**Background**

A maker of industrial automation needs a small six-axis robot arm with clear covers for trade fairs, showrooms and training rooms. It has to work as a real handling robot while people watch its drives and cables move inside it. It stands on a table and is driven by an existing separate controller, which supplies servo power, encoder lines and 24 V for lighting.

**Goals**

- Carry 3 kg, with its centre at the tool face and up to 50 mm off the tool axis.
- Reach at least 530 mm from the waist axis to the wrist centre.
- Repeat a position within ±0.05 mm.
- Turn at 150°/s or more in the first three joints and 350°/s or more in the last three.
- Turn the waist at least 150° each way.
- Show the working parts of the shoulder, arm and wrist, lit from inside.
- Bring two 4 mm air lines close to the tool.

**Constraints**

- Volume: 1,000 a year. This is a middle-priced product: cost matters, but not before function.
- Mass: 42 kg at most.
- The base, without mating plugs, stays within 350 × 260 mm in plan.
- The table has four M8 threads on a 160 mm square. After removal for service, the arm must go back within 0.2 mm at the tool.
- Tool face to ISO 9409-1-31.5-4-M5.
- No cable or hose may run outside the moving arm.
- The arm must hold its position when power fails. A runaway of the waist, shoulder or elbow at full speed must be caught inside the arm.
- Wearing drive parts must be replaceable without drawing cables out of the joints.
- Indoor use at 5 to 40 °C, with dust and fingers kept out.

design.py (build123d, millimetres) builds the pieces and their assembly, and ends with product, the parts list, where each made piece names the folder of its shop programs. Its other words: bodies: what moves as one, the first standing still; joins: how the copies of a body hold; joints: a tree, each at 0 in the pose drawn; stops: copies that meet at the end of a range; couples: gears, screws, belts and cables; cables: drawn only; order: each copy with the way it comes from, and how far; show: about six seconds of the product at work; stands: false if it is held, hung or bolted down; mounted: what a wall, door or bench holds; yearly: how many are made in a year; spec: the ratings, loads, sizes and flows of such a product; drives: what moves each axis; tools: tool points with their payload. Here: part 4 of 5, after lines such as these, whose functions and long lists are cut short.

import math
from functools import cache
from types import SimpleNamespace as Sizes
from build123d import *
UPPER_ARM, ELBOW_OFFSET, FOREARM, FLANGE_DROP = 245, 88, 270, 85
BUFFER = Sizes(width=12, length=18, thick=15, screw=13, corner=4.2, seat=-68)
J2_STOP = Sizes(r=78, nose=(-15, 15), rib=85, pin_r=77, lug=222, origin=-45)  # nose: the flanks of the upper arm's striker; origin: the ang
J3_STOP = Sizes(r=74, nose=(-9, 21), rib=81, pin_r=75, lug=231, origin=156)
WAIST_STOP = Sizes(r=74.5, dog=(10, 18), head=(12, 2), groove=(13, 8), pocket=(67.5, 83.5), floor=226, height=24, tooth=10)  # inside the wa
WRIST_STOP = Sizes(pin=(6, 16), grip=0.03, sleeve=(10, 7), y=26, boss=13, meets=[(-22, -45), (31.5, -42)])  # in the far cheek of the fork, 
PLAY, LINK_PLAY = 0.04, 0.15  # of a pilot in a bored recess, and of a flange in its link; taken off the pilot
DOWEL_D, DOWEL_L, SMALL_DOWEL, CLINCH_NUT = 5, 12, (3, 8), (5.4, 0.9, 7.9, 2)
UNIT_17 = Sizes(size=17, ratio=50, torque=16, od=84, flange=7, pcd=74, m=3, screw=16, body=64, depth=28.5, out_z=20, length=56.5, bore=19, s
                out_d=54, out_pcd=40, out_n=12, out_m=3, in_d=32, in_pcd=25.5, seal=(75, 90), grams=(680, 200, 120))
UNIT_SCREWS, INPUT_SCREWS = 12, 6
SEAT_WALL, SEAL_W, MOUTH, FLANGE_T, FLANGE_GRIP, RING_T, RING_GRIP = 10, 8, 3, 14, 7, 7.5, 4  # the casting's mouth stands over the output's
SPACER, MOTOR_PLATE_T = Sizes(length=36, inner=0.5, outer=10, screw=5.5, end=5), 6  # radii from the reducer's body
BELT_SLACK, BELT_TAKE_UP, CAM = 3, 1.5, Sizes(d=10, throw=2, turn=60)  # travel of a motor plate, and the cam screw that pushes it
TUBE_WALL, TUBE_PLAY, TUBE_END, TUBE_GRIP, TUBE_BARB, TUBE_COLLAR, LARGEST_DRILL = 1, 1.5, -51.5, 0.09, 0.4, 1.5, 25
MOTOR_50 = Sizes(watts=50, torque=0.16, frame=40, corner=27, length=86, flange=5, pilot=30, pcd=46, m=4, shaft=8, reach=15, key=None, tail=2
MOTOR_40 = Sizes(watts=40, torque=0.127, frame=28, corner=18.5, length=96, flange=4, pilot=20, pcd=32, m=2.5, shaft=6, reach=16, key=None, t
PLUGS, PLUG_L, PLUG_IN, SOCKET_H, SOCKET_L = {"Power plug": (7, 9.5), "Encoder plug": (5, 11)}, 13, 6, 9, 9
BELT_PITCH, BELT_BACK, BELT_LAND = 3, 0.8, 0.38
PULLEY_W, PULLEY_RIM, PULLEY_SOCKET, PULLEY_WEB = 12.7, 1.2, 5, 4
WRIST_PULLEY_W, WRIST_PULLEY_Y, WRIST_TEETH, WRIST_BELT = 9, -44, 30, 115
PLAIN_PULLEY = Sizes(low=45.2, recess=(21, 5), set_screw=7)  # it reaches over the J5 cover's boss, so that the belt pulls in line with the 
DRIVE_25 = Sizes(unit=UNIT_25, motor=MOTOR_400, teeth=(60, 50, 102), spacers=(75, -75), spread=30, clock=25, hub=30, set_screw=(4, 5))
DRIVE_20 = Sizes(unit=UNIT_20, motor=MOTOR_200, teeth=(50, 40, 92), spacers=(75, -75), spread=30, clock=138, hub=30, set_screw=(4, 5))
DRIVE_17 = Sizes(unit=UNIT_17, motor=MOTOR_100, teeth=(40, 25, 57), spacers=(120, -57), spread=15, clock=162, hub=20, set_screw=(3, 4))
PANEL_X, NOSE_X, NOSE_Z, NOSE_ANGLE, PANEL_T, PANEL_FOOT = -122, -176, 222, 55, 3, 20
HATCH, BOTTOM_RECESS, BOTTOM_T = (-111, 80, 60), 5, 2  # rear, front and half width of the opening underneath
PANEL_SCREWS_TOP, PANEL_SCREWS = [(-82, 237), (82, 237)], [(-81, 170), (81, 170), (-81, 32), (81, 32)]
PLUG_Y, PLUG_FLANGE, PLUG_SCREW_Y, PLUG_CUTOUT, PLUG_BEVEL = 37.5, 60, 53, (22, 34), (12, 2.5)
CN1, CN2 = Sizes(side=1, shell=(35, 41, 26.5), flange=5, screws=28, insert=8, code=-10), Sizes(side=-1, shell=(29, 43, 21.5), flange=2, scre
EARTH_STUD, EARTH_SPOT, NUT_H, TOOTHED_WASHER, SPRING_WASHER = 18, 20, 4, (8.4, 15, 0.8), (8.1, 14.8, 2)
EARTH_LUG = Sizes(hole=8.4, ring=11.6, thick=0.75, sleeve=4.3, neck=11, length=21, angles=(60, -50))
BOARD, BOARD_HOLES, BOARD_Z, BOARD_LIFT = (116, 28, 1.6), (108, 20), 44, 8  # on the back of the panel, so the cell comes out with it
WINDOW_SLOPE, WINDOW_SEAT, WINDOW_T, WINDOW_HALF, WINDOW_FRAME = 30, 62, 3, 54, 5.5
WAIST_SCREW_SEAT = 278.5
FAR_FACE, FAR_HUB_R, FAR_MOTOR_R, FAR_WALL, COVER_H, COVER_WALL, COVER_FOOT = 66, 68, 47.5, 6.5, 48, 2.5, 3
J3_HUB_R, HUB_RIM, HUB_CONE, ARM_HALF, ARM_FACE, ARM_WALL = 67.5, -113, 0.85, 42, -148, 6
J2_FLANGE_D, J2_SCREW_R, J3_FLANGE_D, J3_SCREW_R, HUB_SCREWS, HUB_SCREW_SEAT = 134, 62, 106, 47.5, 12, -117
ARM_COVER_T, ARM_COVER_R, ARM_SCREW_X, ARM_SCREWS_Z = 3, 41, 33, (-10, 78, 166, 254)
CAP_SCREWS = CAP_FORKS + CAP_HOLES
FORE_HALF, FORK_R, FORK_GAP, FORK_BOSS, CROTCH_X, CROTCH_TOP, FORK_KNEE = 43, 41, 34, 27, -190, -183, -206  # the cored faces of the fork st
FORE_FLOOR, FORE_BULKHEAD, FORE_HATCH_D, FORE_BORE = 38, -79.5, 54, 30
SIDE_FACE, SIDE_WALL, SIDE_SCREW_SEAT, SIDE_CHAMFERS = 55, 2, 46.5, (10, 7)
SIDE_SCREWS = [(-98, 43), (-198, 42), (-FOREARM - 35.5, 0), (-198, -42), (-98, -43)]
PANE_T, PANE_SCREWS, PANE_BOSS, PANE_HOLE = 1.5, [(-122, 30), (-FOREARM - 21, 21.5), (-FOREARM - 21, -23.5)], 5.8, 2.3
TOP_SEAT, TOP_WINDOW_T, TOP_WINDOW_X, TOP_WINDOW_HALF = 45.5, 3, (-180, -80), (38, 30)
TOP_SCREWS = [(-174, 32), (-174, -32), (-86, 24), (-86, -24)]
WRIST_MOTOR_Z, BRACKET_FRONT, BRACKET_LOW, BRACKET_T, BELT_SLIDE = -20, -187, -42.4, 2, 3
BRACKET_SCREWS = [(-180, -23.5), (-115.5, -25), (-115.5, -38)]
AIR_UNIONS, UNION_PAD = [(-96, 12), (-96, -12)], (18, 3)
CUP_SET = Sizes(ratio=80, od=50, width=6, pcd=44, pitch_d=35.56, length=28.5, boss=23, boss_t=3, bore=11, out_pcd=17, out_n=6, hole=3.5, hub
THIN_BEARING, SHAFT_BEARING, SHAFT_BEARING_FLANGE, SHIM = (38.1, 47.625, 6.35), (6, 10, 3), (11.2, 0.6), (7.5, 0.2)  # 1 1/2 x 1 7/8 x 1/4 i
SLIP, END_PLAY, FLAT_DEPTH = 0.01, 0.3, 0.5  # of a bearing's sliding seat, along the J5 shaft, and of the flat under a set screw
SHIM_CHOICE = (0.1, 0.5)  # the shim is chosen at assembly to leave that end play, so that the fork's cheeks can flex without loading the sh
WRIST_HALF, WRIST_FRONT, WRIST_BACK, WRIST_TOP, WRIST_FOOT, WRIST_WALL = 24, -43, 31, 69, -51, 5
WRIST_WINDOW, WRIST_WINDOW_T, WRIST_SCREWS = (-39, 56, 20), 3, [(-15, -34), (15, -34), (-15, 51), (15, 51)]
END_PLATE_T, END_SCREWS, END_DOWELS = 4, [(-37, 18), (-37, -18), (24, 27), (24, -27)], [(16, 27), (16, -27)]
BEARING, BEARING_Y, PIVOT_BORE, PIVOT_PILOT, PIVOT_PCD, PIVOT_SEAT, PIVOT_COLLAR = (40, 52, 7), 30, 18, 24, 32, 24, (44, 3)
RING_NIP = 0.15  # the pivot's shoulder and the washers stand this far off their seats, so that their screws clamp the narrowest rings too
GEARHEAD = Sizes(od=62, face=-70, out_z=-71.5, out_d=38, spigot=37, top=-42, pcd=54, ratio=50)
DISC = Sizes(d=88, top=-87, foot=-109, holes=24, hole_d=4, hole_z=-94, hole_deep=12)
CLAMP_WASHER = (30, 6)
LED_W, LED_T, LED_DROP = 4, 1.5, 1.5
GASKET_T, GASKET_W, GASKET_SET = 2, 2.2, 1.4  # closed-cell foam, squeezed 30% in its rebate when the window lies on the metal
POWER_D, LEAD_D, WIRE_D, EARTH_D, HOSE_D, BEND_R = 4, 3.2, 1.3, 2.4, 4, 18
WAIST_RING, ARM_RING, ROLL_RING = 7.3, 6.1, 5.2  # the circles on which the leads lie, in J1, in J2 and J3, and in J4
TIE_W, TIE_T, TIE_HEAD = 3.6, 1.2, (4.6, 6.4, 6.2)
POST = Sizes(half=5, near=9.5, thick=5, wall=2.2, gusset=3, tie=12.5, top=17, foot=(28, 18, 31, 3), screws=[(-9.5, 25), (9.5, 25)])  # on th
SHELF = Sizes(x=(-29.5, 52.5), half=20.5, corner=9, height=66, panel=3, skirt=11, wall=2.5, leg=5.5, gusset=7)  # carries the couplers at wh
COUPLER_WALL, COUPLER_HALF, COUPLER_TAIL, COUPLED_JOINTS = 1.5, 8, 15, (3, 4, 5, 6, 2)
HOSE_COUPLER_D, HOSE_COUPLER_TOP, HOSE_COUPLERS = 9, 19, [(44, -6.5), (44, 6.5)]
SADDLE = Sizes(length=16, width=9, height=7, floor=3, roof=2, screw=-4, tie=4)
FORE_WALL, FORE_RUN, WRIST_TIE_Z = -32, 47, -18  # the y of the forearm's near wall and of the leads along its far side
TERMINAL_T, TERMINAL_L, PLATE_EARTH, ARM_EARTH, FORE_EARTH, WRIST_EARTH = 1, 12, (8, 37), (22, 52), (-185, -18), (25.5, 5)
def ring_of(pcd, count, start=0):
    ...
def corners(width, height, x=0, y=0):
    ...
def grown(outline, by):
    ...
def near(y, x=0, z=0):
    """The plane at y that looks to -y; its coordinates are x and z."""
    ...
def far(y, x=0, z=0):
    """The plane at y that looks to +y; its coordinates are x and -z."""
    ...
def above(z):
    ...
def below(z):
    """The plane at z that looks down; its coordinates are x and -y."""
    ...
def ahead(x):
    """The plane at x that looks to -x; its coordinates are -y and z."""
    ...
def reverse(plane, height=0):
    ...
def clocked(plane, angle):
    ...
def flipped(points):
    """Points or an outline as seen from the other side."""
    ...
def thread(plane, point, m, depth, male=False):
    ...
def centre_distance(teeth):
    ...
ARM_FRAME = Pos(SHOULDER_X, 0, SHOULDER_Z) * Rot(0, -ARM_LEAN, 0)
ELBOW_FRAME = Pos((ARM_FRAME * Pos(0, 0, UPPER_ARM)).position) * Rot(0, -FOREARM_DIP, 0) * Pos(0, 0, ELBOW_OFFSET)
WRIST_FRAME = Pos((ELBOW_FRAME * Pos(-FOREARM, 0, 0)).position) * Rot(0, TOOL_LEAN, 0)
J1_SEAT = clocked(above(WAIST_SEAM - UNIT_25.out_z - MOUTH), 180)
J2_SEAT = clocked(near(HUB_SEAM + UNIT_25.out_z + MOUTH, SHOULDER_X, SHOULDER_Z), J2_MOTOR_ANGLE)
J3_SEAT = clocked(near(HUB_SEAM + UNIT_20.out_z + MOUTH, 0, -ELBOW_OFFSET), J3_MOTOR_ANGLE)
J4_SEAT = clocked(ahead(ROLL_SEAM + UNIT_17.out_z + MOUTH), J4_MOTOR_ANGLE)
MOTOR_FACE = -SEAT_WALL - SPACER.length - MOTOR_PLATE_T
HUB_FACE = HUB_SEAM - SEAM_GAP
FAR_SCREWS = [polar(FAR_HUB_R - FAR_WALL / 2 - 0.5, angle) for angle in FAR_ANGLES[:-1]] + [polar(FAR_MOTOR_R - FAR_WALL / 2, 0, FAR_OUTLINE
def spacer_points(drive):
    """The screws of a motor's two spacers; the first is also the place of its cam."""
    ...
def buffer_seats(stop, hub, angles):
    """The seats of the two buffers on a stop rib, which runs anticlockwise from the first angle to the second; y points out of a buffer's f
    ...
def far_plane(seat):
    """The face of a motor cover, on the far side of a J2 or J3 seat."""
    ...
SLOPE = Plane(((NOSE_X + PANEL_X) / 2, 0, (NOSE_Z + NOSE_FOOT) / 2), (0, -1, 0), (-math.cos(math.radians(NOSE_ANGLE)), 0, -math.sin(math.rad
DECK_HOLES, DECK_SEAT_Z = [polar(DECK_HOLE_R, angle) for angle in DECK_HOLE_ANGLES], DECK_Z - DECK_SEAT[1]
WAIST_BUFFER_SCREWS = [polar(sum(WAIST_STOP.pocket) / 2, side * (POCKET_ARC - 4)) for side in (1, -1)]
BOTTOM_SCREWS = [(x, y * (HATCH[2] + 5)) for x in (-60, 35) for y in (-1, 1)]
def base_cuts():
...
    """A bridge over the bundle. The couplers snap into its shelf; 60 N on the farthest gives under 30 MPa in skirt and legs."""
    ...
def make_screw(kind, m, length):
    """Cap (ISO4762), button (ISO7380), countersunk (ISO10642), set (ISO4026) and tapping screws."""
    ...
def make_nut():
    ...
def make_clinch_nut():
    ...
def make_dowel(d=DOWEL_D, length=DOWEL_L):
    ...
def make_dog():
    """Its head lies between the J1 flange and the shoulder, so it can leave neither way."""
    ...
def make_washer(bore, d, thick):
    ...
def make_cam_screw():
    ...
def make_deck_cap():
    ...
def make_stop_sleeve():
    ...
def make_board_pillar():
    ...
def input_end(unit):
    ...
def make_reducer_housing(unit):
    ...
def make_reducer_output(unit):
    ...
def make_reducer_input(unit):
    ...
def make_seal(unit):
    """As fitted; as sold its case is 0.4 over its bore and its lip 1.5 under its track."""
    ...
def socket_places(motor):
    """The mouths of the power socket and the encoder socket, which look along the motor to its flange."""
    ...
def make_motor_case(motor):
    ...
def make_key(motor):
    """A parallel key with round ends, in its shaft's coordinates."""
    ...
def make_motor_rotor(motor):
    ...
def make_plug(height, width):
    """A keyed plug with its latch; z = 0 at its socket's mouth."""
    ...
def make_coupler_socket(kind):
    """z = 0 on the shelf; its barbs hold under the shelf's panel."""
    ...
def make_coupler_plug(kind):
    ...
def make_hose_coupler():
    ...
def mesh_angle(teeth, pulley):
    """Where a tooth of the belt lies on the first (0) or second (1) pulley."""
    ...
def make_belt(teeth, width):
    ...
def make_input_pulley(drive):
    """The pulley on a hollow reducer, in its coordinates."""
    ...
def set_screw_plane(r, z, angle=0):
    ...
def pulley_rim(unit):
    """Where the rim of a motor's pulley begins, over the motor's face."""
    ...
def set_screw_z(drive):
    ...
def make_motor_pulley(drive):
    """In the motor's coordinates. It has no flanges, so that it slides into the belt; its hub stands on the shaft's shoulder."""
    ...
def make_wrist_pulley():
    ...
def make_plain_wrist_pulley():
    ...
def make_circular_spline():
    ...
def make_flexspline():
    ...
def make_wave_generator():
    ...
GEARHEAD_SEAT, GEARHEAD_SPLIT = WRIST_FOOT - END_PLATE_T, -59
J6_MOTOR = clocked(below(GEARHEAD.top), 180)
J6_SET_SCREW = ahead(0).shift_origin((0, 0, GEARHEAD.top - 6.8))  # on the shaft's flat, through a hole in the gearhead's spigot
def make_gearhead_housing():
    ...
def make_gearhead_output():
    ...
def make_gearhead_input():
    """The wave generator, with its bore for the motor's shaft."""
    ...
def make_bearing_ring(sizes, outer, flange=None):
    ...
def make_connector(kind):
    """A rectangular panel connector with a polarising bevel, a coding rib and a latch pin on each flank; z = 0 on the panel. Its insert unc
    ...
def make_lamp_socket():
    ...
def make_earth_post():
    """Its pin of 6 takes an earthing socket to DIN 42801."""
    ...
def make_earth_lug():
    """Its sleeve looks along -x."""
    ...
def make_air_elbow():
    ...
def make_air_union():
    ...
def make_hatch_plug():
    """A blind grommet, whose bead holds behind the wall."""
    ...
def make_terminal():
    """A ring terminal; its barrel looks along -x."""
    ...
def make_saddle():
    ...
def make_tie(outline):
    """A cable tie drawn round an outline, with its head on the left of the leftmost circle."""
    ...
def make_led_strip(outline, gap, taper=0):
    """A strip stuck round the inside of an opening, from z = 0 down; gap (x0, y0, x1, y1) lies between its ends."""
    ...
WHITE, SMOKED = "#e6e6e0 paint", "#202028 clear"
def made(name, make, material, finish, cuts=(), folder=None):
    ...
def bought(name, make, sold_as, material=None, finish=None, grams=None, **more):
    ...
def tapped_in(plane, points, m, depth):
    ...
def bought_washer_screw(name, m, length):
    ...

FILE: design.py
def bought_bearing(name, kind, sizes, grams, flange=None):
    sold_as = f"{kind}, {sizes[0]} x {sizes[1]} x {sizes[2]}"
    bought(f"{name} outer ring", lambda: make_bearing_ring(sizes, True, flange), sold_as, "bearing steel", "bright steel", grams[0])
    bought(f"{name} inner ring", lambda: make_bearing_ring(sizes, False), sold_as, "bearing steel", "bright steel", grams[1])


def bought_motor(name, motor):
    sold_as = f"AC servo motor {motor.watts} W 200 V, {motor.torque} N m, {motor.frame} frame, {motor.reach} shaft with {'keyway' if motor.key else 'flat'}, 24 V brake and absolute encoder"
    bought(f"{name} case", lambda: make_motor_case(motor), sold_as, "aluminium", "black paint", motor.grams[0])
    bought(f"{name} rotor", lambda: make_motor_rotor(motor), sold_as, "steel", "bright steel", motor.grams[1])

def bought_drive(drive):
    unit, shaft, key, (large, small, belt) = drive.unit, drive.motor.shaft, drive.motor.key, drive.teeth
    sold_as = f"strain wave reducer, hollow unit {unit.size}, {unit.ratio} to 1, {unit.torque} N m, bore {unit.bore}"
    bought(f"Reducer {unit.size} housing", lambda: make_reducer_housing(unit), sold_as, "alloy steel", "grey steel", unit.grams[0])
    bought(f"Reducer {unit.size} output", lambda: make_reducer_output(unit), sold_as, "bearing steel", "bright steel", unit.grams[1],
           threads=tapped_in(above(unit.out_z), ring_of(unit.out_pcd, unit.out_n), unit.out_m, 1.5 * unit.out_m))
    bought(f"Reducer {unit.size} input", lambda: make_reducer_input(unit), sold_as, "alloy steel", "bright steel", unit.grams[2],
           threads=tapped_in(below(input_end(unit)), ring_of(unit.in_pcd, INPUT_SCREWS), 3, 4.5))
    bought(f"Lip seal {unit.size}", lambda: make_seal(unit), f"rotary shaft seal {unit.seal[0]} x {unit.seal[1]} x {SEAL_W}, type AS", "rubber NBR", "black rubber")
    bought(f"Input pulley {unit.size}", lambda: make_input_pulley(drive), f"timing pulley HTD 3M, {large} teeth, 9 mm belt, bore {unit.bore}, flange mounting", "aluminium 6061", "aluminium")
    bought(f"Belt {unit.size}", lambda: make_belt(drive.teeth, 9), f"timing belt round-tooth 3 mm, 9 wide, endless, {belt * BELT_PITCH} long, {belt} teeth", "rubber", "black rubber", flexible=True)
    bought(f"Motor pulley {small}", lambda: make_motor_pulley(drive), f"timing pulley HTD 3M, {small} teeth, 9 mm belt, no flanges, bore {shaft} with keyway", "aluminium 6061", "aluminium",
           threads=[thread(set_screw_plane(drive.hub / 2, set_screw_z(drive), angle), (0, 0), drive.set_screw[0], (drive.hub - shaft) / 2) for angle in (0, 90)])
    bought(f"Key {key.width}", lambda: make_key(drive.motor), f"parallel key DIN 6885 A, {key.width} x {key.width} x {key.length}", "steel", "bright steel")
    bought_motor(f"Motor {drive.motor.watts} W", drive.motor)


CAST, STEEL, ALUMINIUM = "aluminium A356", "steel C45", "aluminium 6061-T6"
made("Base", make_base, CAST, WHITE, base_cuts())
made("Shoulder", make_shoulder, CAST, WHITE, shoulder_cuts())
made("Upper arm", make_upper_arm, CAST, WHITE, upper_arm_cuts())
made("Elbow", make_elbow, CAST, WHITE, elbow_cuts())
made("Forearm", make_forearm, CAST, WHITE, forearm_cuts())
made("Wrist", make_wrist, CAST, WHITE, wrist_cuts() + WRIST_EARTH_CUTS)
made("J1 flange", make_j1_flange, STEEL, "blackened steel", FLANGES["J1"][1])
made("J2 flange", make_j2_flange, STEEL, "blackened steel", FLANGES["J2"][1])
made("J3 flange", make_j3_flange, STEEL, "blackened steel", FLANGES["J3"][1])
made("J4 flange", make_j4_flange, STEEL, "blackened steel")
made("Cable tube 25", make_cable_tube_25, "acetal (POM)", "white plastic")
made("Cable tube 20", make_cable_tube_20, "acetal (POM)", "white plastic")
made("Cable tube 17", make_cable_tube_17, "acetal (POM)", "white plastic")
made("Motor plate 25", make_motor_plate_25, ALUMINIUM, "aluminium", motor_plate_cuts(DRIVE_25))
made("Motor plate 20", make_motor_plate_20, ALUMINIUM, "aluminium", motor_plate_cuts(DRIVE_20))
made("Motor plate 17", make_motor_plate_17, ALUMINIUM, "aluminium", motor_plate_cuts(DRIVE_17))
made("Motor spacer 25", make_motor_spacer_25, ALUMINIUM, "aluminium", spacer_cuts(DRIVE_25))
made("Motor spacer 20", make_motor_spacer_20, ALUMINIUM, "aluminium", spacer_cuts(DRIVE_20))
made("Motor spacer 17", make_motor_spacer_17, ALUMINIUM, "aluminium", spacer_cuts(DRIVE_17))
made("Motor bracket", make_motor_bracket, "steel DC01", "#b8902c zinc steel")
made("Wrist pivot", make_wrist_pivot, STEEL, "blackened steel")
made("Pivot liner", make_pivot_liner, "acetal (POM)", "white plastic")
made("Clamp ring", make_clamp_ring, STEEL, "blackened steel")
made("Pivot spacer", make_pivot_spacer, STEEL, "blackened steel")
made("J5 sleeve", make_j5_sleeve, STEEL, "blackened steel")
made("J5 cup", make_j5_cup, STEEL, "blackened steel", J5_CUP_CUTS)
made("J5 cover", make_j5_cover, "stainless steel 303", "stainless steel")
made("J5 shaft", make_j5_shaft, STEEL, "blackened steel")
made("End plate", make_end_plate, ALUMINIUM, "aluminium")
made("Tool flange", make_tool_flange, "stainless steel 303", "stainless steel", TOOL_FLANGE_CUTS)
made("Tool adapter", make_tool_adapter, ALUMINIUM, "aluminium", ADAPTER_CUTS)
made("Tool disc", make_tool_disc, "acetal (POM)", "white plastic")
made("Clamp washer", make_clamp_washer, "stainless steel 303", "stainless steel")
made("Connector panel", make_connector_panel, "steel DC01", WHITE, PANEL_CUTS)
made("Bottom plate", make_bottom_plate, "steel DC01", "zinc steel")
made("Battery board", make_battery_board, "FR4", "green plastic")
URETHANE = "rubber"  # polyurethane rubber, cured in its mould
made("Buffer", make_buffer, URETHANE, "#e2dfb8 rubber")
made("Shoulder buffer", make_buffer, URETHANE, "#e2dfb8 rubber", folder="buffer")
made("Waist buffer", make_waist_buffer, URETHANE, "#e2dfb8 rubber")
made("Stop block", make_stop_block, STEEL, "blackened steel")
made("Harness post", make_harness_post, "PA6-GF30", "black plastic")
made("Coupler bracket", make_coupler_bracket, "PA6-GF30 V0", "black plastic")
made("Shoulder window", make_shoulder_window, "acrylic", SMOKED)
made("Arm window", make_arm_window, "acrylic", SMOKED)
made("Forearm window", make_forearm_window, "acrylic", SMOKED)
made("Belt window", make_belt_window, "acrylic", "#ffffff clear")
made("Wrist window", make_wrist_window, "acrylic", "clear")
made("Shoulder gasket", make_shoulder_gasket, "foam", "black rubber")
made("Arm gasket", make_arm_gasket, "foam", "black rubber")
made("Forearm gasket", make_forearm_gasket, "foam", "black rubber")
made("Wrist gasket", make_wrist_gasket, "foam", "black rubber")
made("Shoulder cover", make_motor_cover, "PC", SMOKED, folder="motor_cover")
made("Elbow cover", make_motor_cover, "PC", "#e6e6e0 plastic", folder="motor_cover")
made("Elbow cap", make_elbow_cap, "PC", SMOKED)
made("Belt cover", make_belt_cover, "PC-ABS", WHITE)
made("Cable cover", make_cable_cover, "PC-ABS", WHITE)

for belt_drive in (DRIVE_25, DRIVE_20, DRIVE_17):
    bought_drive(belt_drive)
bought_motor("J5 motor", MOTOR_50)
bought_motor("J6 motor", MOTOR_40)
CUP_SET_NAME = f"strain wave reducer, cup set of size 14 (50 x 28.5) with twelve holes in its circular spline, {CUP_SET.ratio} to 1, 7.8 N m"
bought("J5 circular spline", make_circular_spline, CUP_SET_NAME, "cast iron", "grey steel", 45)
bought("J5 flexspline", make_flexspline, CUP_SET_NAME, "alloy steel", "bright steel", 18)
bought("J5 wave generator", make_wave_generator, CUP_SET_NAME, "bearing steel", "bright steel", 27,
       threads=[thread(set_screw_plane(CUP_SET.hub / 2, GENERATOR_SCREW, angle), (0, 0), 3, (CUP_SET.hub - CUP_SET.shaft) / 2) for angle in (0, -90)])
GEARHEAD_NAME = f"strain wave reducer, gearhead 14 with crossed roller bearing, {GEARHEAD.ratio} to 1, 5.4 N m"
bought("J6 reducer housing", make_gearhead_housing, GEARHEAD_NAME, "alloy steel", "bright steel", 300,
       threads=tapped_in(above(GEARHEAD_SEAT), GEARHEAD_SCREWS, 3, 7) + tapped_in(reverse(J6_MOTOR), flipped(motor_screws(MOTOR_40)), 2.5, 6))
bought("J6 reducer output", make_gearhead_output, GEARHEAD_NAME, "bearing steel", "bright steel", 100, threads=tapped_in(below(GEARHEAD.out_z), FLANGE_SCREWS, 3, 5.5))
bought("J6 reducer input", make_gearhead_input, GEARHEAD_NAME, "alloy steel", "bright steel", 30, threads=tapped_in(J6_SET_SCREW.offset(9.5), [(0, 0)], 3, 6.5))
PULLEY_NAME = f"timing pulley HTD 3M, {WRIST_TEETH} teeth, 6 mm belt"
bought("Wrist pulley", make_wrist_pulley, f"{PULLEY_NAME}, two flanges, bore {MOTOR_50.shaft}", "aluminium 6061", "aluminium",
       threads=[thread(set_screw_plane(12, WRIST_PULLEY_W / 2), (0, 0), 4, 8)])
bought("Plain wrist pulley", make_plain_wrist_pulley, f"{PULLEY_NAME}, no flanges, stepped bore {CUP_SET.shaft} and {PLAIN_PULLEY.recess[0]}", "aluminium 6061", "aluminium",
       threads=[thread(set_screw_plane(12, PLAIN_PULLEY.set_screw), (0, 0), 2.5, 9)])
bought("Wrist belt", lambda: make_belt((WRIST_TEETH, WRIST_TEETH, WRIST_BELT), 6), f"timing belt round-tooth 3 mm, 6 wide, endless, {WRIST_BELT * BELT_PITCH} long, {WRIST_BELT} teeth",
       "rubber", "black rubber", flexible=True)
bought_bearing("Bearing", "deep groove ball bearing 6808-2RS C3", BEARING, (18, 15))
bought_bearing("Thin bearing", "thin-section ball bearing JHA15CL0, sealed", THIN_BEARING, (13, 11))
bought_bearing("Shaft bearing", "flanged ball bearing MF106-2RS", SHAFT_BEARING, (0.5, 0.3), SHAFT_BEARING_FLANGE)
bought("Shim", lambda: make_washer(CUP_SET.shaft + PLAY, *SHIM), f"shim washer {CUP_SET.shaft} x {SHIM[0]} x {SHIM[1]}, chosen from {SHIM_CHOICE[0]} to {SHIM_CHOICE[1]}", "steel", "bright steel")
bought_washer_screw("Washer screw", 4, 16)
bought("Cam screw", make_cam_screw, f"eccentric cam screw M4 x 8, head {CAM.d}, throw {CAM.throw}, hexagon socket", "steel", "blackened steel", threads=[thread(above(0), (0, 0), 4, 8, True)])
bought("Deck cap", make_deck_cap, "screw-in blanking cap M8, nylon", "PA6", "white plastic", threads=[thread(above(0), (0, 0), 8, 6, True)])
bought("Board pillar", make_board_pillar, f"hexagon standoff M3 x {BOARD_LIFT}, tapped through", "brass", "brass", threads=[thread(above(BOARD_LIFT), (0, 0), 3, BOARD_LIFT)])
bought("Dowel", make_dowel, f"ISO2338 {DOWEL_D}x{DOWEL_L}")
bought("Small dowel", lambda: make_dowel(*SMALL_DOWEL), f"ISO2338 {SMALL_DOWEL[0]}x{SMALL_DOWEL[1]}")
bought("Dog", make_dog, f"hardened headed pin {WAIST_STOP.dog[0]} m6 x {WAIST_STOP.dog[1]}, steel", "steel", "bright steel")
bought("Stop pin", lambda: make_dowel(WRIST_STOP.pin[0] + WRIST_STOP.grip, WRIST_STOP.pin[1]),
       f"hardened oversize dowel pin {WRIST_STOP.pin[0] + WRIST_STOP.grip} x {WRIST_STOP.pin[1]}, steel", "steel", "bright steel")
bought("Stop sleeve", make_stop_sleeve, f"polyurethane tube {WRIST_STOP.sleeve[0]} x {WRIST_STOP.pin[0]}, 95 Shore A, cut to {WRIST_STOP.sleeve[1]}", "TPU", "#e2dfb8 rubber")
bought("Clinch nut", make_clinch_nut, "CLINCH M4")
bought("Nut", make_nut, "ISO4035 M8")
bought("Power plug", lambda: make_plug(*PLUGS["Power plug"]), "keyed, latching power plug of the servo motor, 6 poles, 250 V 9 A", "PBT", "black plastic", 3)
bought("Encoder plug", lambda: make_plug(*PLUGS["Encoder plug"]), "keyed, latching encoder plug of the servo motor, 7 poles, 30 V 1 A", "PBT", "#b8d0c8 plastic", 2)
for coupler, rating, shade in (("Power", "6 poles, 250 V 9 A", "black plastic"), ("Signal", "7 poles, 30 V 1 A", "#b8d0c8 plastic"), ("Lamp", "2 poles, 50 V 3 A", "white plastic")):
    bought(f"{coupler} coupler socket", lambda kind=coupler: make_coupler_socket(kind), f"snap-in panel receptacle, keyed and coded, {rating}", "PBT", shade)
    bought(f"{coupler} coupler plug", lambda kind=coupler: make_coupler_plug(kind), f"keyed and coded, latching cable plug, {rating}", "PBT", shade)
bought("Hose coupler", make_hose_coupler, "push-in straight union, 4 mm tube, snap-in, 10 bar", "PBT", "black plastic")
bought("Power connector", lambda: make_connector(CN1), "rectangular panel connector with pins, 40 poles, 250 V 10 A, earth first, coding A, metal shell", "zinc", "nickel", 100)
bought("Signal connector", lambda: make_connector(CN2), "rectangular panel connector with sockets, 50 poles, 50 V 3 A, coding B, metal shell", "zinc", "nickel", 90)
bought("Lamp socket", make_lamp_socket, "round flange socket, 2 poles, 24 V 5 A", "brass", "chrome", 40)
bought("Earth post", make_earth_post, f"earth terminal post M8 x {EARTH_STUD}", "brass", "chrome", threads=[thread(above(0), (0, 0), 8, EARTH_STUD, True)])
bought("Toothed washer", lambda: make_washer(*TOOTHED_WASHER), "serrated lock washer M8, DIN 6798 A, 8.4 x 15 x 0.8", "spring steel", "zinc steel")
bought("Spring washer", lambda: make_washer(*SPRING_WASHER), "spring lock washer M8, DIN 127 B, 8.1 x 14.8 x 2", "spring steel", "zinc steel")  # both as they lie, pressed flat
bought("Earth lug", make_earth_lug, "sleeved ring terminal 1.5 mm2, M8", "copper", "nickel", 0.8)
bought("Air elbow", make_air_elbow, "push-in bulkhead elbow M8, 6 mm tube outside and 4 mm inside, with tethered plug, 10 bar", "PBT", "black plastic", 18, threads=[thread(above(0), (0, 0), 8, 9, True)])
bought("Air union", make_air_union, "push-in bulkhead union M8, 4 mm tube, 10 bar", "brass", "nickel", threads=[thread(above(0), (0, 0), 8, 8, True)])
bought("Hatch plug", make_hatch_plug, f"blind grommet for a {FORE_HATCH_D} hole in a 6 wall", "rubber NBR", "#e6e6e0 plastic")
bought("Ring terminal", make_terminal, "bare ring terminal 1.5 mm2, M4", "copper", "nickel")
bought("Tie saddle", make_saddle, f"cable tie saddle {SADDLE.length} x {SADDLE.width} x {SADDLE.height} for an M3 screw, nylon", "PA6", "white plastic")
ROUND_POST = [(side * POST.half, POST.near + POST.thick, 0.02) for side in (1, -1)]
UNDER_ROOF = [(side * SADDLE.width / 2, SADDLE.height - SADDLE.roof, 0.02) for side in (-1, 1)]
WAIST_R, ARM_R, ROLL_R = (ring + POWER_D / 2 + 0.05 for ring in (WAIST_RING, ARM_RING, ROLL_RING))
WRIST_LEADS = [(-16.1, -9), (-15.7, -5.3), (-15.4, -2.2), (-15.3, 0.6)]  # on the front of the J6 motor: power, encoder, lamp, earth
ROUND_MOTOR = [(*point, 3.05) for point in corners(MOTOR_40.frame - 6, MOTOR_40.frame - 6)]
for tie_name, tie_outline in (
        ("Waist tie", [(0, 0, WAIST_R), *ROUND_POST]), ("Post tie", [(0, 0, ARM_R), *ROUND_POST]), ("Roll tie", [(0, 0, ROLL_R), *ROUND_POST]),
        *[(f"{link} tie", [*UNDER_ROOF, (0, SADDLE.height + r, r)]) for link, r in (("Shoulder", WAIST_R), ("Arm", ARM_R), ("Bundle", ROLL_R))],
        ("Forearm tie", [*UNDER_ROOF, *[(side * 4.3, FORE_RUN - FORE_FLOOR, POWER_D / 2 + 0.05) for side in (1, -1)]]),
        ("Wrist tie", [*ROUND_MOTOR, (*WRIST_LEADS[3], 1.4), (*WRIST_LEADS[0], POWER_D / 2 + 0.05)])):
    bought(tie_name, lambda outline=tie_outline: make_tie(outline), f"cable tie {TIE_W} x 200, nylon, 180 N", "PA6", "white plastic", flexible=True)
CHANNEL_TAPER = 1.5 / (HUB_FACE - ARM_WALL - 3 + 5 - ARM_FACE)
for lamp, lamp_outline, lamp_gap, lamp_taper in (
        ("Shoulder", WINDOW_OPENING, (-150, -6, -120, 6), 0),
        ("Arm", grown(arm_channel(), -(5 + LED_DROP) * CHANNEL_TAPER), (-45, UPPER_ARM + 12, 24, UPPER_ARM + 50), LED_W * CHANNEL_TAPER),
        ("Forearm", TOP_OPENING, (-190, -12, -165, 12), 0), ("Belt", BELT_POCKET, (-195, -50, -97, 0), 0), ("Wrist", WRIST_OPENING, (-3, -40, 3, -20), 0)):
    bought(f"{lamp} LED strip", lambda shape=(lamp_outline, lamp_gap, lamp_taper): make_led_strip(*shape), "LED strip 24 V 5 W a metre, 4 wide, self-adhesive, cut to length",
           "silicone", "#e0dc3c plastic", flexible=True)


# ======== Assembly: every copy with its place, its body and its step
# Screws in the drives and between the links are of class 12.9 and go in with threadlocker. Where thread or head bears on aluminium, the torque is that of the soft casting:
#   M3 1.2 N m (2.3 kN), M4 3 N m (4.4 kN), M5 4 N m (4.7 kN), M6 8 N m (7.8 kN); steel on steel, M3 2 N m and M4 4.5 N m
#   Threads of reducers and pivot: M3 x 8 deep strips at 5.9 kN, M4 x 9 at 8.9 kN. Washers press on the forearm with 78 MPa, on the upper arm with 118, on the shoulder with 128
# Those of metal brackets, plates and terminals go in dry: M3 0.5 N m, M4 1.5 N m
# Those that clamp plastic have a nylon patch and no threadlocker, and are tightened over its drag by: M3 0.1 N m, M4 0.2 N m; 1 N m on the tool disc's washer

PLACES, BODIES, JOINS, ORDER = {}, {"base": []}, [], []


def copy_of(piece, place, body):
    PLACES.setdefault(piece, []).append(place.location if isinstance(place, Plane) else place)
    name = f"{piece}-{len(PLACES[piece])}"
    BODIES.setdefault(body, []).append(name)
    return name


def bring(steps, names, way, travel=300):
    steps.append({"put": names, "from": [round(v, 6) for v in way], "travel": travel})
    return names


def put(steps, piece, place, body, way=None):
    """Puts one copy in; it comes along its plane's normal unless another way is given."""
    return bring(steps, [copy_of(piece, place, body)], way or place.z_dir)[0]


def put_along(steps, piece, place, body, *moves):
    """Puts one copy in by straight moves, given from its place outward."""
    name = copy_of(piece, place, body)
    steps.append({"put": [name], "path": [list(move) for move in moves]})
    return name


def put_each(steps, piece, plane, points, body):
    return bring(steps, [copy_of(piece, plane.location * Pos(*point), body) for point in points], plane.z_dir)


def screws(steps, m, length, plane, points, body, kind="ISO4762"):
    piece = {"ISO4762": "Cap screw M", "ISO7380": "Button screw M", "ISO10642": "Countersunk screw M", "ISO4026": "Set screw M", "TAPPING": "Tapping screw "}[kind] + f"{m}x{length}"
    bought(piece, lambda: make_screw(kind, m, length), f"{kind} {'' if kind == 'TAPPING' else 'M'}{m}x{length}", finish="nickel")
    return put_each(steps, piece, plane, points, body)


def washer_screws(steps, m, length, plane, points, body):
    piece = f"Washer screw M{m}x{length}"
    bought_washer_screw(piece, m, length)
    return put_each(steps, piece, plane, points, body)


def put_group(steps, name, group, way):
    steps.append({"group": name, "steps": group})
    bring(steps, [f"@{name}"], way)


def moved(frame, plane):
    return Plane(frame * plane.location)


def put_motor(steps, name, face, motor, body, rotor, turn):
    return bring(steps, [copy_of(f"{name} case", face, body), copy_of(f"{name} rotor", clocked(face, turn), rotor)], -face.z_dir)


def put_motor_screws(steps, face, motor, body, length):
    screws(steps, motor.m, length, reverse(face, -motor.flange), flipped(motor_screws(motor)), body)


def put_plugs(steps, case, face, motor, body):
    plugs = [Plane(face.location * place) for place in socket_places(motor)]
    JOINS.extend([put_along(steps, piece, plug, body, face.z_dir * 8, face.x_dir * 60), case, "snap"] for piece, plug in zip(PLUGS, plugs))
    return plugs


def put_set_screw(steps, m, length, place, tip, z, body, angle=0):
    screws(steps, m, length, moved(place.location, set_screw_plane(tip + length, z, angle)), [(0, 0)], body, "ISO4026")


def put_bearing(steps, name, place, outer_body, inner_body, way):
    return bring(steps, [copy_of(f"{name} outer ring", place, outer_body), copy_of(f"{name} inner ring", place, inner_body)], way)


def put_belt(steps, piece, place, body):
    belt = copy_of(piece, place, body)
    steps.append({"put": [belt], "in_place": "wound"})  # it is endless: it is laid round the flanged pulley, and the plain one slides into it while the motor is loose
    return belt


def put_tie(steps, piece, place, body, holder):
    tie = copy_of(piece, place, body)
    steps.append({"put": [tie], "in_place": "tied"})
    JOINS.append([tie, holder, "tie"])


def put_saddle(tie, seat, body):
    saddle = put(ORDER, "Tie saddle", seat, body)
    screws(ORDER, 3, 8, seat.offset(SADDLE.floor), [(SADDLE.screw, 0)], body)
    put_tie(ORDER, tie, Plane(seat.from_local_coords((SADDLE.tie, 0, 0)), seat.y_dir, seat.x_dir), body, saddle)


def put_terminal(steps, place, body, length):
    put(steps, "Ring terminal", place, body)
    screws(steps, 4, length, place.offset(TERMINAL_T), [(0, 0)], body, "ISO7380")
    return place


def put_buffer(steps, piece, seat, body):
    buffer = put(steps, piece, seat, body)
    screws(steps, 4, 20, seat.offset(BUFFER.thick), [(0, -BUFFER.screw)], body, "ISO7380")
    return buffer


def put_couplers(steps, joint, back, body):
    """A harness post, and over it a bracket with the sockets of all leads that go on beyond its joint."""
    group, shelf, sockets = [], back.offset(SHELF.height), []
    post, bracket = put(steps, "Harness post", back, body), put(group, "Coupler bracket", back, body)
    for lead, (kind, x, y) in COUPLER_PLACES.items():
        if joint == "J1" or lead[0] != 2:
            place = clocked(Plane(shelf.location * Pos(x, y)), 90)
            sockets.append((kind, place, put(group, f"{kind} coupler socket", place, body)))
    JOINS.extend([held, bracket, "snap"] for held in [socket for *_, socket in sockets] + put_each(group, "Hose coupler", shelf, HOSE_COUPLERS, body))
    put_group(steps, f"{joint} couplers", group, back.z_dir)
    screws(steps, 3, 8, back.offset(POST.foot[3]), BRACKET_FOOT_SCREWS, body, "ISO7380")
    screws(steps, 3, 12, back.offset(2 * POST.foot[3]), POST.screws, body, "ISO7380")
    return Sizes(post=post, shelf=shelf, sockets=sockets)


def thread_plugs(drive, tie):
    """The plugs of a finished length of harness come one by one through a drive's tube and go into their sockets; then the bundle is tied."""
    shelf = drive.couplers.shelf
    for kind, place, socket in drive.couplers.sockets:
        plug = put_along(ORDER, f"{kind} coupler plug", place, drive.fixed, -shelf.z_dir * (COUPLER_TAIL + 1), shelf.origin - place.origin, -shelf.z_dir * 300)
        JOINS.append([plug, socket, "snap"])
    put_tie(ORDER, tie, drive.back.offset(POST.tie), drive.fixed, drive.couplers.post)

def put_output(steps, joint, unit, output, driven):
    """A flange with its tube, on its reducer."""
    group = []
    flange = put(group, f"{joint} flange", output, driven)
    JOINS.append([flange, put(group, f"Cable tube {unit.size}", output, driven), "press"])
    if joint == "J1":
        put(group, "Dog", reverse(output, unit.out_z + FLANGE_T).location * Pos(*WAIST_DOG[0]), driven, output.z_dir)
    put_group(steps, f"{joint} flange", group, output.z_dir)
    if unit is UNIT_17:
        screws(steps, unit.out_m, 8, output.offset(unit.out_z + RING_GRIP), RING_SCREWS, driven)
        dowel = put_each(steps, "Small dowel", output.offset(unit.out_z + RING_T - SMALL_DOWEL[1] / 2), RING_DOWEL, driven)
    else:
        screws(steps, unit.out_m, 12, output.offset(unit.out_z + FLANGE_GRIP), ring_of(unit.out_pcd, unit.out_n), driven)
        dowel = put_each(steps, "Dowel", output.offset(unit.out_z + FLANGE_T - 6), FLANGES[joint][1][-1].points, driven)
    JOINS.append([dowel[0], flange, "press"])


def put_drive(steps, joint, drive, seat, output, casting, fixed, driven):
    """A hollow reducer with its seal and flange from outside, then its belt and motor from behind. output: the seat's plane, turned with the driven link."""
    unit, motor, end, (cam, *slots) = drive.unit, drive.motor, input_end(drive.unit), spacer_points(drive)
    reducer, motor_set, plate_set, rotor_body = [], [], [], f"{joint} rotor"
    bring(steps, [copy_of(f"Motor spacer {unit.size}", reverse(clocked(seat, angle), -SEAT_WALL), fixed) for angle in drive.spacers], -seat.z_dir)
    screws(steps, 4, 20, seat, spacer_points(drive), fixed, "ISO10642")
    put(steps, "Cam screw", reverse(clocked(Plane(seat.location * Pos(*cam)), CAM.turn), MOTOR_FACE + MOTOR_PLATE_T), fixed)
    _, out, shaft = bring(reducer, [copy_of(f"Reducer {unit.size} housing", seat, fixed), copy_of(f"Reducer {unit.size} output", output, driven),
                                    copy_of(f"Reducer {unit.size} input", seat, f"{joint} input")], seat.z_dir)
    large = put(reducer, f"Input pulley {unit.size}", seat, f"{joint} input", -seat.z_dir)
    screws(reducer, 3, 8, reverse(seat, end - PULLEY_WEB), ring_of(unit.in_pcd, INPUT_SCREWS), f"{joint} input")
    put_group(steps, f"{joint} reducer", reducer, seat.z_dir)
    screws(steps, unit.m, unit.screw, seat.offset(unit.flange), ring_of(unit.pcd, UNIT_SCREWS), fixed)
    JOINS.append([put(steps, f"Lip seal {unit.size}", seat.offset(unit.out_z + MOUTH - SEAL_W), fixed), casting, "press"])
    put_output(steps, joint, unit, output, driven)

    plate = seat.offset(MOTOR_FACE)
    face, back = clocked(Plane(plate.location * Pos(centre_distance(drive.teeth), 0)), drive.clock), clocked(reverse(plate), 180)
    turn = mesh_angle(drive.teeth, 1) - drive.clock
    case, rotor = put_motor(motor_set, f"Motor {motor.watts} W", face, motor, fixed, rotor_body, turn)
    on_shaft = clocked(face, turn)
    put(motor_set, f"Key {motor.key.width}", on_shaft, rotor_body, on_shaft.x_dir)
    small = put(motor_set, f"Motor pulley {drive.teeth[1]}", on_shaft, rotor_body)
    for angle, tip in ((0, motor.shaft / 2 - motor.key.sunk + motor.key.width), (90, motor.shaft / 2)):  # one on the key, one on the shaft
        put_set_screw(motor_set, *drive.set_screw, on_shaft, tip, set_screw_z(drive), rotor_body, angle)
    put(plate_set, f"Motor plate {unit.size}", plate, fixed)
    if unit is UNIT_17:
        post = put(plate_set, "Harness post", back, fixed)
        screws(plate_set, 3, 8, back.offset(POST.foot[3]), POST.screws, fixed, "ISO7380")
    put_group(motor_set, f"{joint} motor plate", plate_set, plate.z_dir)
    put_motor_screws(motor_set, face, motor, fixed, motor.flange + MOTOR_PLATE_T + 1)
    plugs = put_plugs(motor_set, case, face, motor, fixed)
    earths = [put_terminal(motor_set, Plane(back.location * Pos(-x, y)), fixed, 6) for x, y in PLATE_EARTHS if unit is not UNIT_17]
    belt = put_belt(steps, f"Belt {unit.size}", seat.offset(MOTOR_FACE + pulley_rim(unit) + PULLEY_W / 2), fixed)
    put_group(steps, f"{joint} motor", motor_set, -seat.z_dir)
    put_each(steps, "Washer screw", reverse(plate), flipped(slots), fixed)
    if unit is UNIT_17:
        put_tie(steps, "Roll tie", back.offset(POST.tie), fixed, post)
    couplers = None if unit is UNIT_17 else put_couplers(steps, joint, back, fixed)
    return Sizes(unit=unit, seat=seat, face=face, back=back, fixed=fixed, driven=driven, ratio=unit.ratio, shaft=shaft, out=out, case=case, rotor=rotor,
                 large=large, small=small, belt=belt, plugs=plugs, earths=earths, couplers=couplers)


def put_window(piece, plane, thickness, points, body, length=8, kind="ISO7380"):
    put(ORDER, piece, plane, body)
    screws(ORDER, 3, length, plane.offset(thickness), points, body, kind)


def put_led(lamp, plane, body, casting):
    JOINS.append([put(ORDER, f"{lamp} LED strip", plane, body), casting, "glue"])


def put_pane(name, plane, thickness, points, body, casting, **screw):
    """A lit opening: its LED strip, its self-adhesive gasket and its clear window."""
    put_led(name, plane.offset(-LED_DROP), body, casting)
    JOINS.append([put(ORDER, f"{name} gasket", plane.offset(-GASKET_SET), body), casting, "glue"])
    put_window(f"{name} window", plane, thickness, points, body, **screw)


def in_arm(plane):
    return moved(ARM_FRAME, plane)


def in_elbow(plane):
    return moved(ELBOW_FRAME, plane)


def in_wrist(plane):
    return moved(WRIST_FRAME, plane)


UP, DOWN, NEAR, FAR = Vector(0, 0, 1), Vector(0, 0, -1), Vector(0, -1, 0), Vector(0, 1, 0)

# Base, shoulder and upper arm
put(ORDER, "Base", Plane.XY, "base")
put_each(ORDER, "Deck cap", above(DECK_SEAT_Z), DECK_HOLES, "base")
put(ORDER, "Stop block", above(WAIST_STOP.floor), "base")
for buffer_seat in (above(WAIST_STOP.floor), below(WAIST_STOP.floor + WAIST_STOP.height)):
    put(ORDER, "Waist buffer", buffer_seat, "base", UP)
screws(ORDER, 4, 30, above(WAIST_STOP.floor + WAIST_STOP.height), WAIST_BUFFER_SCREWS, "base", "ISO7380")
J1 = put_drive(ORDER, "J1", DRIVE_25, J1_SEAT, clocked(J1_SEAT, 180), "Base-1", "base", "shoulder")
put(ORDER, "Shoulder", Plane.XY, "shoulder")
washer_screws(ORDER, 6, 16, above(WAIST_SCREW_SEAT), WAIST_SCREWS, "shoulder")
thread_plugs(J1, "Waist tie")
put_saddle("Shoulder tie", SHOULDER_SADDLE_SEAT, "shoulder")
J2 = put_drive(ORDER, "J2", DRIVE_25, J2_SEAT, in_arm(near(J2_SEAT.origin.Y)), "Shoulder-1", "shoulder", "upper arm")
J2.buffers = [put_buffer(ORDER, "Shoulder buffer", buffer_seat, "shoulder") for buffer_seat in buffer_seats(J2_STOP, J2_HUB, J2_RIB)]
arm_set = []
put(arm_set, "Upper arm", in_arm(Plane.XY), "upper arm")
ARM_TERMINALS = [put_terminal(arm_set, in_arm(earth_seat), "upper arm", 8) for earth_seat in ARM_EARTH_SEATS]
put_group(ORDER, "upper arm", arm_set, NEAR)
washer_screws(ORDER, 5, 30, in_arm(near(HUB_SCREW_SEAT)), HUBS[0].screws, "upper arm")
put_pane("Shoulder", WINDOW, WINDOW_T, WINDOW_SCREWS, "shoulder", "Shoulder-1")

# Elbow, built on the bench
elbow_set = []
put(elbow_set, "Elbow", in_elbow(Plane.XY), "elbow")
J4 = put_drive(elbow_set, "J4", DRIVE_17, in_elbow(J4_SEAT), in_elbow(ahead(J4_SEAT.origin.X)), "Elbow-1", "elbow", "forearm")
J3 = put_drive(elbow_set, "J3", DRIVE_20, in_elbow(J3_SEAT), in_arm(near(J3_SEAT.origin.Y, 0, UPPER_ARM)), "Elbow-1", "elbow", "upper arm")
J3.buffers = [put_buffer(elbow_set, "Buffer", in_elbow(buffer_seat), "elbow") for buffer_seat in buffer_seats(J3_STOP, J3_HUB, J3_RIB)]
put_group(ORDER, "elbow", elbow_set, FAR)
for (hub_seat, hub_points), screw_length in zip(HUB_SEATS[1:], (30, 35)):
    washer_screws(ORDER, 5, screw_length, in_arm(hub_seat), hub_points, "upper arm")
thread_plugs(J2, "Post tie")
thread_plugs(J3, "Post tie")

# Forearm and J5
bulkhead = in_elbow(ahead(FORE_BULKHEAD))
fore_set = []
put(fore_set, "Forearm", in_elbow(Plane.XY), "forearm")
for stop_point in WRIST_STOPS:
    stop_end = in_elbow(far(WRIST_STOP.y, *stop_point))
    stop_pin = put(fore_set, "Stop pin", stop_end, "forearm")
    JOINS += [[stop_pin, "Forearm-1", "press"], [put_along(fore_set, "Stop sleeve", stop_end, "forearm", NEAR * 10, bulkhead.z_dir * 150), stop_pin, "glue"]]
FORE_TERMINAL = put_terminal(fore_set, in_elbow(FORE_EARTH_SEAT), "forearm", 6)
put_group(ORDER, "forearm", fore_set, bulkhead.z_dir)
washer_screws(ORDER, 3, 20, bulkhead, FORE_SCREWS, "forearm")
put_saddle("Bundle tie", in_elbow(NEAR_SADDLE_SEAT), "forearm")
JOINS.append([put(ORDER, "Hatch plug", in_elbow(ahead(CROTCH_X)), "forearm"), "Forearm-1", "snap"])
wrist_set, pivot_set, clamp_set, shaft_set, lid_set, motor_set = [], [], [], [], [], []
J5_SEAT, J5_FACE, J5_TEETH = in_elbow(near(0, -FOREARM)), in_elbow(clocked(near(-FORE_FLOOR, WRIST_MOTOR_X, WRIST_MOTOR_Z), 90)), (WRIST_TEETH, WRIST_TEETH, WRIST_BELT)
J5 = Sizes(seat=J5_SEAT.offset(CUP_SET.seat), face=J5_FACE, fixed="forearm", driven="wrist", ratio=CUP_SET.ratio)
screw_up = WRIST_BELT_ANGLE + 8 * 360 / WRIST_TEETH  # both pulleys stand with their set screws up
input_plane, output_plane = clocked(J5_SEAT, screw_up + mesh_angle(J5_TEETH, 0)), in_wrist(near(0))
rotor_turn = screw_up + mesh_angle(J5_TEETH, 1) - 90
put(wrist_set, "Wrist", in_wrist(Plane.XY), "wrist")
WRIST_TERMINAL = put_terminal(wrist_set, in_wrist(WRIST_EARTH_SEAT), "wrist", 6)
JOINS += [[dowel, "Wrist-1", "press"] for dowel in put_each(wrist_set, "Small dowel", output_plane.offset(WRIST_HALF - SMALL_DOWEL[1]), CUP_DOWELS, "wrist")]
put(wrist_set, "J5 cup", output_plane, "wrist")
screws(wrist_set, 3, 8, output_plane.offset(WRIST_HALF), CUP_SCREWS, "wrist", "ISO10642")
JOINS.append([put_bearing(wrist_set, "Thin bearing", output_plane.offset(FLEX_FACE), "wrist", "forearm", NEAR)[0], "J5 cup-1", "press"])
put_group(ORDER, "wrist", wrist_set, in_wrist(below(0)).z_dir)
put(ORDER, "J5 sleeve", J5_SEAT, "forearm")
pivot_seat = in_wrist(far(PIVOT_SEAT))
put(pivot_set, "Wrist pivot", pivot_seat, "wrist")
outer_ring, inner_ring = put_bearing(pivot_set, "Bearing", in_elbow(far(BEARING_Y, -FOREARM)), "forearm", "wrist", NEAR)
JOINS += [[outer_ring, "Forearm-1", "press"], [inner_ring, "Wrist pivot-1", "press"]]
put(pivot_set, "Pivot spacer", pivot_seat, "wrist", NEAR)
put_group(ORDER, "pivot", pivot_set, FAR)
screws(ORDER, 3, 25, pivot_seat.offset(PIVOT_TOP), PIVOT_SCREWS, "wrist")
washer_screws(ORDER, 4, 10, in_elbow(KEEPER_SEAT.offset(RING_NIP)), KEEPERS, "forearm")
JOINS.append([put(ORDER, "Pivot liner", pivot_seat, "wrist"), "Wrist pivot-1", "press"])
put(ORDER, "J5 circular spline", J5_SEAT, "forearm")
J5.out = put(ORDER, "J5 flexspline", output_plane, "wrist")
put(clamp_set, "Clamp ring", output_plane, "wrist")
JOINS.append([put_bearing(clamp_set, "Shaft bearing", reverse(output_plane, INNER_BEARING), "wrist", "J5 input", NEAR)[0], "Clamp ring-1", "press"])
put_group(ORDER, "clamp ring", clamp_set, NEAR)
screws(ORDER, 3, 10, output_plane.offset(CLAMP_TOP), FLEX_SCREWS, "wrist")
put(shaft_set, "J5 shaft", input_plane, "J5 input")
J5.shaft = put(shaft_set, "J5 wave generator", input_plane, "J5 input")
for screw_angle, screw_tip in ((0, CUP_SET.shaft / 2 - FLAT_DEPTH), (-90, CUP_SET.shaft / 2)):  # one on the flat, one on the round
    put_set_screw(shaft_set, 3, 4, input_plane, screw_tip, GENERATOR_SCREW, "J5 input", screw_angle)
put(shaft_set, "Shim", input_plane.offset(GENERATOR_TOP), "J5 input")
put_group(ORDER, "J5 shaft", shaft_set, NEAR)
put(lid_set, "J5 cover", J5_SEAT, "forearm")
JOINS.append([put_bearing(lid_set, "Shaft bearing", J5_SEAT.offset(OUTER_BEARING), "forearm", "J5 input", FAR)[0], "J5 cover-1", "press"])
put_group(ORDER, "J5 cover", lid_set, NEAR)
screws(ORDER, 3, 18, J5_SEAT.offset(J5_COVER_FACE), J5_SCREWS, "forearm")
J5.large = put(ORDER, "Plain wrist pulley", input_plane.offset(PLAIN_PULLEY.low), "J5 input")
put_set_screw(ORDER, 2.5, 6, input_plane, CUP_SET.shaft / 2 - FLAT_DEPTH, PLAIN_PULLEY.low + PLAIN_PULLEY.set_screw, "J5 input")
bracket_seat = in_elbow(near(-FORE_FLOOR))
put(motor_set, "Motor bracket", bracket_seat, "forearm")
JOINS += [[nut, "Motor bracket-1", "press"] for nut in put_each(motor_set, "Clinch nut", bracket_seat.offset(BRACKET_T), BRACKET_NUTS, "forearm")]
J5.case, J5.rotor = put_motor(motor_set, "J5 motor", J5_FACE, MOTOR_50, "forearm", "J5 rotor", rotor_turn)
put_motor_screws(motor_set, J5_FACE, MOTOR_50, "forearm", 10)
J5.plugs = put_plugs(motor_set, J5.case, J5_FACE, MOTOR_50, "forearm")
pulley_seat = clocked(J5_FACE, rotor_turn).offset(-WRIST_PULLEY_Y - FORE_FLOOR)
J5.small = put(motor_set, "Wrist pulley", pulley_seat, "J5 rotor")
put_set_screw(motor_set, 4, 6, pulley_seat, MOTOR_50.shaft / 2 - FLAT_DEPTH, WRIST_PULLEY_W / 2, "J5 rotor")
put_group(ORDER, "J5 motor", motor_set, NEAR)
J5.belt = put_belt(ORDER, "Wrist belt", clocked(J5_SEAT, WRIST_BELT_ANGLE).offset(WRIST_PULLEY_W / 2 - WRIST_PULLEY_Y), "forearm")
screws(ORDER, 4, 8, bracket_seat.offset(BRACKET_T), BRACKET_SCREWS, "forearm")

# J6 and the tool
wrist_origin, tool_way, j6_set = in_wrist(Plane.XY), in_wrist(below(0)).z_dir, []
J6 = Sizes(seat=in_wrist(below(0)), face=in_wrist(J6_MOTOR), fixed="wrist", driven="tool", ratio=GEARHEAD.ratio)
_, J6.out, J6.shaft = bring(j6_set, [copy_of("J6 reducer housing", wrist_origin, "wrist"), copy_of("J6 reducer output", wrist_origin, "tool"), copy_of("J6 reducer input", wrist_origin, "J6 input")], UP)
put(j6_set, "End plate", in_wrist(above(GEARHEAD_SEAT)), "wrist")
screws(j6_set, 3, 10, in_wrist(above(WRIST_FOOT)), GEARHEAD_SCREWS, "wrist", "ISO10642")
J6.case, J6.rotor = put_motor(j6_set, "J6 motor", J6.face, MOTOR_40, "wrist", "J6 input", 0)
put_motor_screws(j6_set, J6.face, MOTOR_40, "wrist", 8)
J6.plugs = put_plugs(j6_set, J6.case, J6.face, MOTOR_40, "wrist")
screws(j6_set, 3, 6, in_wrist(J6_SET_SCREW.offset(MOTOR_40.shaft / 2 - FLAT_DEPTH + 6)), [(0, 0)], "J6 input", "ISO4026")
JOINS += [[dowel, "Wrist-1", "press"] for dowel in put_each(ORDER, "Small dowel", in_wrist(below(GEARHEAD_SEAT + 0.5 + SMALL_DOWEL[1])), END_DOWELS, "wrist")]
put_group(ORDER, "J6 drive", j6_set, tool_way)
screws(ORDER, 3, 12, in_wrist(below(GEARHEAD_SEAT)), END_SCREWS, "wrist")
put_tie(ORDER, "Wrist tie", in_wrist(above(WRIST_TIE_Z)), "wrist", J6.case)
flange_set = []  # the dowel is pressed in on the bench, with the flange's back on a ring anvil, so that J6's bearing takes none of the force
put(flange_set, "Tool flange", wrist_origin, "tool", tool_way)
JOINS.append([put_each(flange_set, "Dowel", in_wrist(below(7 - FLANGE_DROP)), TOOL_DOWEL, "tool")[0], "Tool flange-1", "press"])
put_group(ORDER, "tool flange", flange_set, tool_way)
screws(ORDER, 3, 10, in_wrist(below(FLANGE_SCREW_SEAT)), FLANGE_SCREWS, "tool")
put(ORDER, "Tool adapter", wrist_origin, "tool", tool_way)
screws(ORDER, 5, 12, in_wrist(below(ADAPTER_SCREW_SEAT)), TOOL_SCREWS, "tool")
put(ORDER, "Tool disc", wrist_origin, "tool", tool_way)
put(ORDER, "Clamp washer", in_wrist(below(DISC.foot)), "tool")
screws(ORDER, 4, 25, in_wrist(below(DISC.foot - CLAMP_WASHER[1])), DISC_SCREWS, "tool")

# Board and panel
panel_set, BOARD_TOP = [], BOARD_SEAT.offset(BOARD_LIFT + BOARD[2])
put(ORDER, "Bottom plate", above(BOTTOM_RECESS - BOTTOM_T), "base", DOWN)
screws(ORDER, 4, 8, below(BOTTOM_RECESS - BOTTOM_T), BOTTOM_SCREWS, "base", "ISO7380")
put(panel_set, "Connector panel", Plane.XY, "base")
put_each(panel_set, "Board pillar", BOARD_SEAT, corners(*BOARD_HOLES), "base")
screws(panel_set, 3, 6, PANEL_FACE, BOARD_POINTS, "base", "ISO7380")
put(panel_set, "Battery board", BOARD_SEAT.offset(BOARD_LIFT), "base")
screws(panel_set, 3, 5, BOARD_TOP, corners(*BOARD_HOLES), "base", "ISO7380")
put_each(panel_set, "Lamp socket", PANEL_FACE, [LAMP_AT], "base")
screws(panel_set, 3, 5, PANEL_FACE.offset(2), LAMP_SCREWS, "base", "ISO7380")
put_each(panel_set, "Earth post", PANEL_FACE, [EARTH_AT], "base")
for air_point, air_turn in zip(AIR_AT, (45, 15)):
    put(panel_set, "Air elbow", clocked(Plane(PANEL_FACE.location * Pos(*air_point)), air_turn), "base")
for connector, kind, screw_length in (("Power connector", CN1, 8), ("Signal connector", CN2, 5)):
    put_along(panel_set, connector, SLOPE.location * Pos(-kind.side * PLUG_Y, 0), "base", SLOPE.z_dir * 8.5, PANEL_FACE.z_dir * 100)
    screws(panel_set, 3, screw_length, SLOPE.offset(kind.flange), corners(kind.screws, PLUG_SCREW_Y, -kind.side * PLUG_Y), "base", "ISO7380")
put_each(panel_set, "Nut", reverse(PANEL_FACE, -PANEL_T), flipped(AIR_AT), "base")
on_stud = reverse(Plane(PANEL_FACE.location * Pos(*EARTH_AT)), -PANEL_T)
put(panel_set, "Toothed washer", on_stud, "base")
put(panel_set, "Nut", on_stud.offset(TOOTHED_WASHER[2]), "base")
EARTH_LUGS = [clocked(on_stud.offset(TOOTHED_WASHER[2] + NUT_H + k * EARTH_LUG.thick), angle) for k, angle in enumerate(EARTH_LUG.angles)]
for lug_seat in EARTH_LUGS:
    put(panel_set, "Earth lug", lug_seat, "base")
put(panel_set, "Spring washer", EARTH_LUGS[-1].offset(EARTH_LUG.thick), "base")
put(panel_set, "Nut", EARTH_LUGS[-1].offset(EARTH_LUG.thick + SPRING_WASHER[2]), "base")
put_group(ORDER, "panel", panel_set, PANEL_FACE.z_dir)
screws(ORDER, 4, 10, NOSE_FACE, PANEL_SCREWS_TOP, "base")
screws(ORDER, 4, 10, PANEL_FACE, PANEL_SCREWS, "base")

# Lamps and covers
for saddle_seat in ARM_SADDLE_SEATS:
    put_saddle("Arm tie", in_arm(saddle_seat), "upper arm")
put_saddle("Forearm tie", in_elbow(FORE_SADDLE_SEAT), "forearm")
put_led("Belt", in_elbow(near(0.5 - FORE_HALF)), "forearm", "Forearm-1")
put_pane("Arm", in_arm(near(ARM_FACE)), ARM_COVER_T, ARM_SCREWS, "upper arm", "Upper arm-1")
put_pane("Forearm", in_elbow(above(TOP_SEAT)), TOP_WINDOW_T, TOP_SCREWS, "forearm", "Forearm-1", kind="ISO4762")
put_pane("Wrist", in_wrist(ahead(WRIST_FRONT)), WRIST_WINDOW_T, WRIST_SCREWS, "wrist", "Wrist-1", length=6)

put_window("Shoulder cover", far_plane(J2_SEAT), COVER_FOOT, FAR_SCREWS, "shoulder", 10)
put_window("Elbow cover", in_elbow(far_plane(J3_SEAT)), COVER_FOOT, FAR_SCREWS, "elbow", 10)
put_window("Elbow cap", in_elbow(BACK), COVER_FOOT, CAP_SCREWS, "elbow")
put_along(ORDER, "Belt cover", in_elbow(near(-FORE_HALF)), "forearm", NEAR * 4.5, bulkhead.z_dir * 7, NEAR * 150)
screws(ORDER, 4, 10, in_elbow(near(-SIDE_SCREW_SEAT)), SIDE_SCREWS, "forearm")
put(ORDER, "Belt window", in_elbow(near(-SIDE_FACE)), "forearm")
screws(ORDER, 2.9, 9.5, in_elbow(near(-SIDE_FACE - PANE_T)), PANE_SCREWS, "forearm", "TAPPING")
cover_set = []
put(cover_set, "Cable cover", in_elbow(far(FORE_HALF)), "forearm")
put_each(cover_set, "Air union", in_elbow(far(SIDE_FACE)), AIR_UNIONS, "forearm")
put_each(cover_set, "Nut", in_elbow(near(SIDE_FACE - UNION_PAD[1])), AIR_UNIONS, "forearm")
put_group(ORDER, "cable cover", cover_set, FAR)
screws(ORDER, 4, 10, in_elbow(far(SIDE_SCREW_SEAT)), SIDE_SCREWS, "forearm")


# ======== Harness: a line is a list of (body, corner)

FRAMES = {"base": Location(), "shoulder": Location(), "upper arm": ARM_FRAME, "elbow": ELBOW_FRAME, "forearm": ELBOW_FRAME, "wrist": WRIST_FRAME}
CABLES, EARTH_COLOUR = [], "#80a828"


def line(body, *points, frame=None):
    return [(body, ((frame or FRAMES[body]) * Pos(*point)).position) for point in points]


def into(body, plane, reach, point=(0, 0)):
    """The last straight of a cable that ends on a plane, coming against its normal."""
    return line(body, (*point, reach), (*point, 0), frame=plane.location)


def plugged(drive, k, reach):
    return into(drive.fixed, drive.plugs[k].offset(PLUG_L - PLUG_IN), reach)


def behind(drive, *points):
    """Points behind a motor plate, from the middle of its tube."""
    return line(drive.fixed, *points, frame=drive.back.location)


def tube(drive):
    """From the tie on a motor plate through the hollow reducer to its flange."""
    return behind(drive, (0, 0, POST.top + 4), (0, 0, MOTOR_FACE - TUBE_END)) + line(drive.driven, (0, 0, drive.unit.out_z + FLANGE_T - 3), frame=drive.seat.location)


def from_plug(drive, at):
    return behind(drive, (*at, SHELF.height - COUPLER_TAIL), (*at, SHELF.height - COUPLER_TAIL - 11))


def into_socket(drive, at, run):
    """A run that ends behind a coupler bracket, led across and into the socket."""
    height = drive.back.to_local_coords(run[-1][1]).Z
    return run + behind(drive, (*at, height), (*at, SHELF.height + (HOSE_COUPLER_TOP if at in HOSE_COUPLERS else COUPLER_HALF)))


def bundled(trunk, offset):
    """One cable's line in a bundle; offset is its place in the first section."""
    points = [point for _, point in trunk]
    offsets = [offset]
    for before, point, after in zip(points, points[1:], points[2:]):
        u, v = (point - before).normalized(), (after - point).normalized()
        offsets.append(offset - u * (offset.dot(u + v) / u.dot(u + v)))
        offset = offsets[-1] - v * offsets[-1].dot(v)
    return [(body, point + shift) for (body, point), shift in zip(trunk, offsets + [offset])]


def cable(d, colour, corner_line):
    """A cable along a line, with the widest bends that its straights leave room for."""
    points = [point for _, point in corner_line]
    legs = [b - a for a, b in zip(points, points[1:])]
    ways = [leg.normalized() for leg in legs]
    slopes = [0, *[(v - u).length / (v + u).length for u, v in zip(ways, ways[1:])], 0]
    room = [0.9 * leg.length / max(a + b, 0.01) for leg, a, b in zip(legs, slopes, slopes[1:])]
    through = []
    for k, (body, point) in enumerate(corner_line):
        before, after = max(k - 1, 0), min(k, len(legs) - 1)
        tangent = slopes[k] * min(BEND_R, room[before], room[after])
        ends = [(point - ways[before] * tangent, ways[before]), (point + ways[after] * tangent, ways[after])] if tangent > 1 else [(point, ways[after])]
        through += [[body, list(at), list(way)] for at, way in ends]
    CABLES.append({"d": d, "finish": f"{colour} rubber", "through": through})
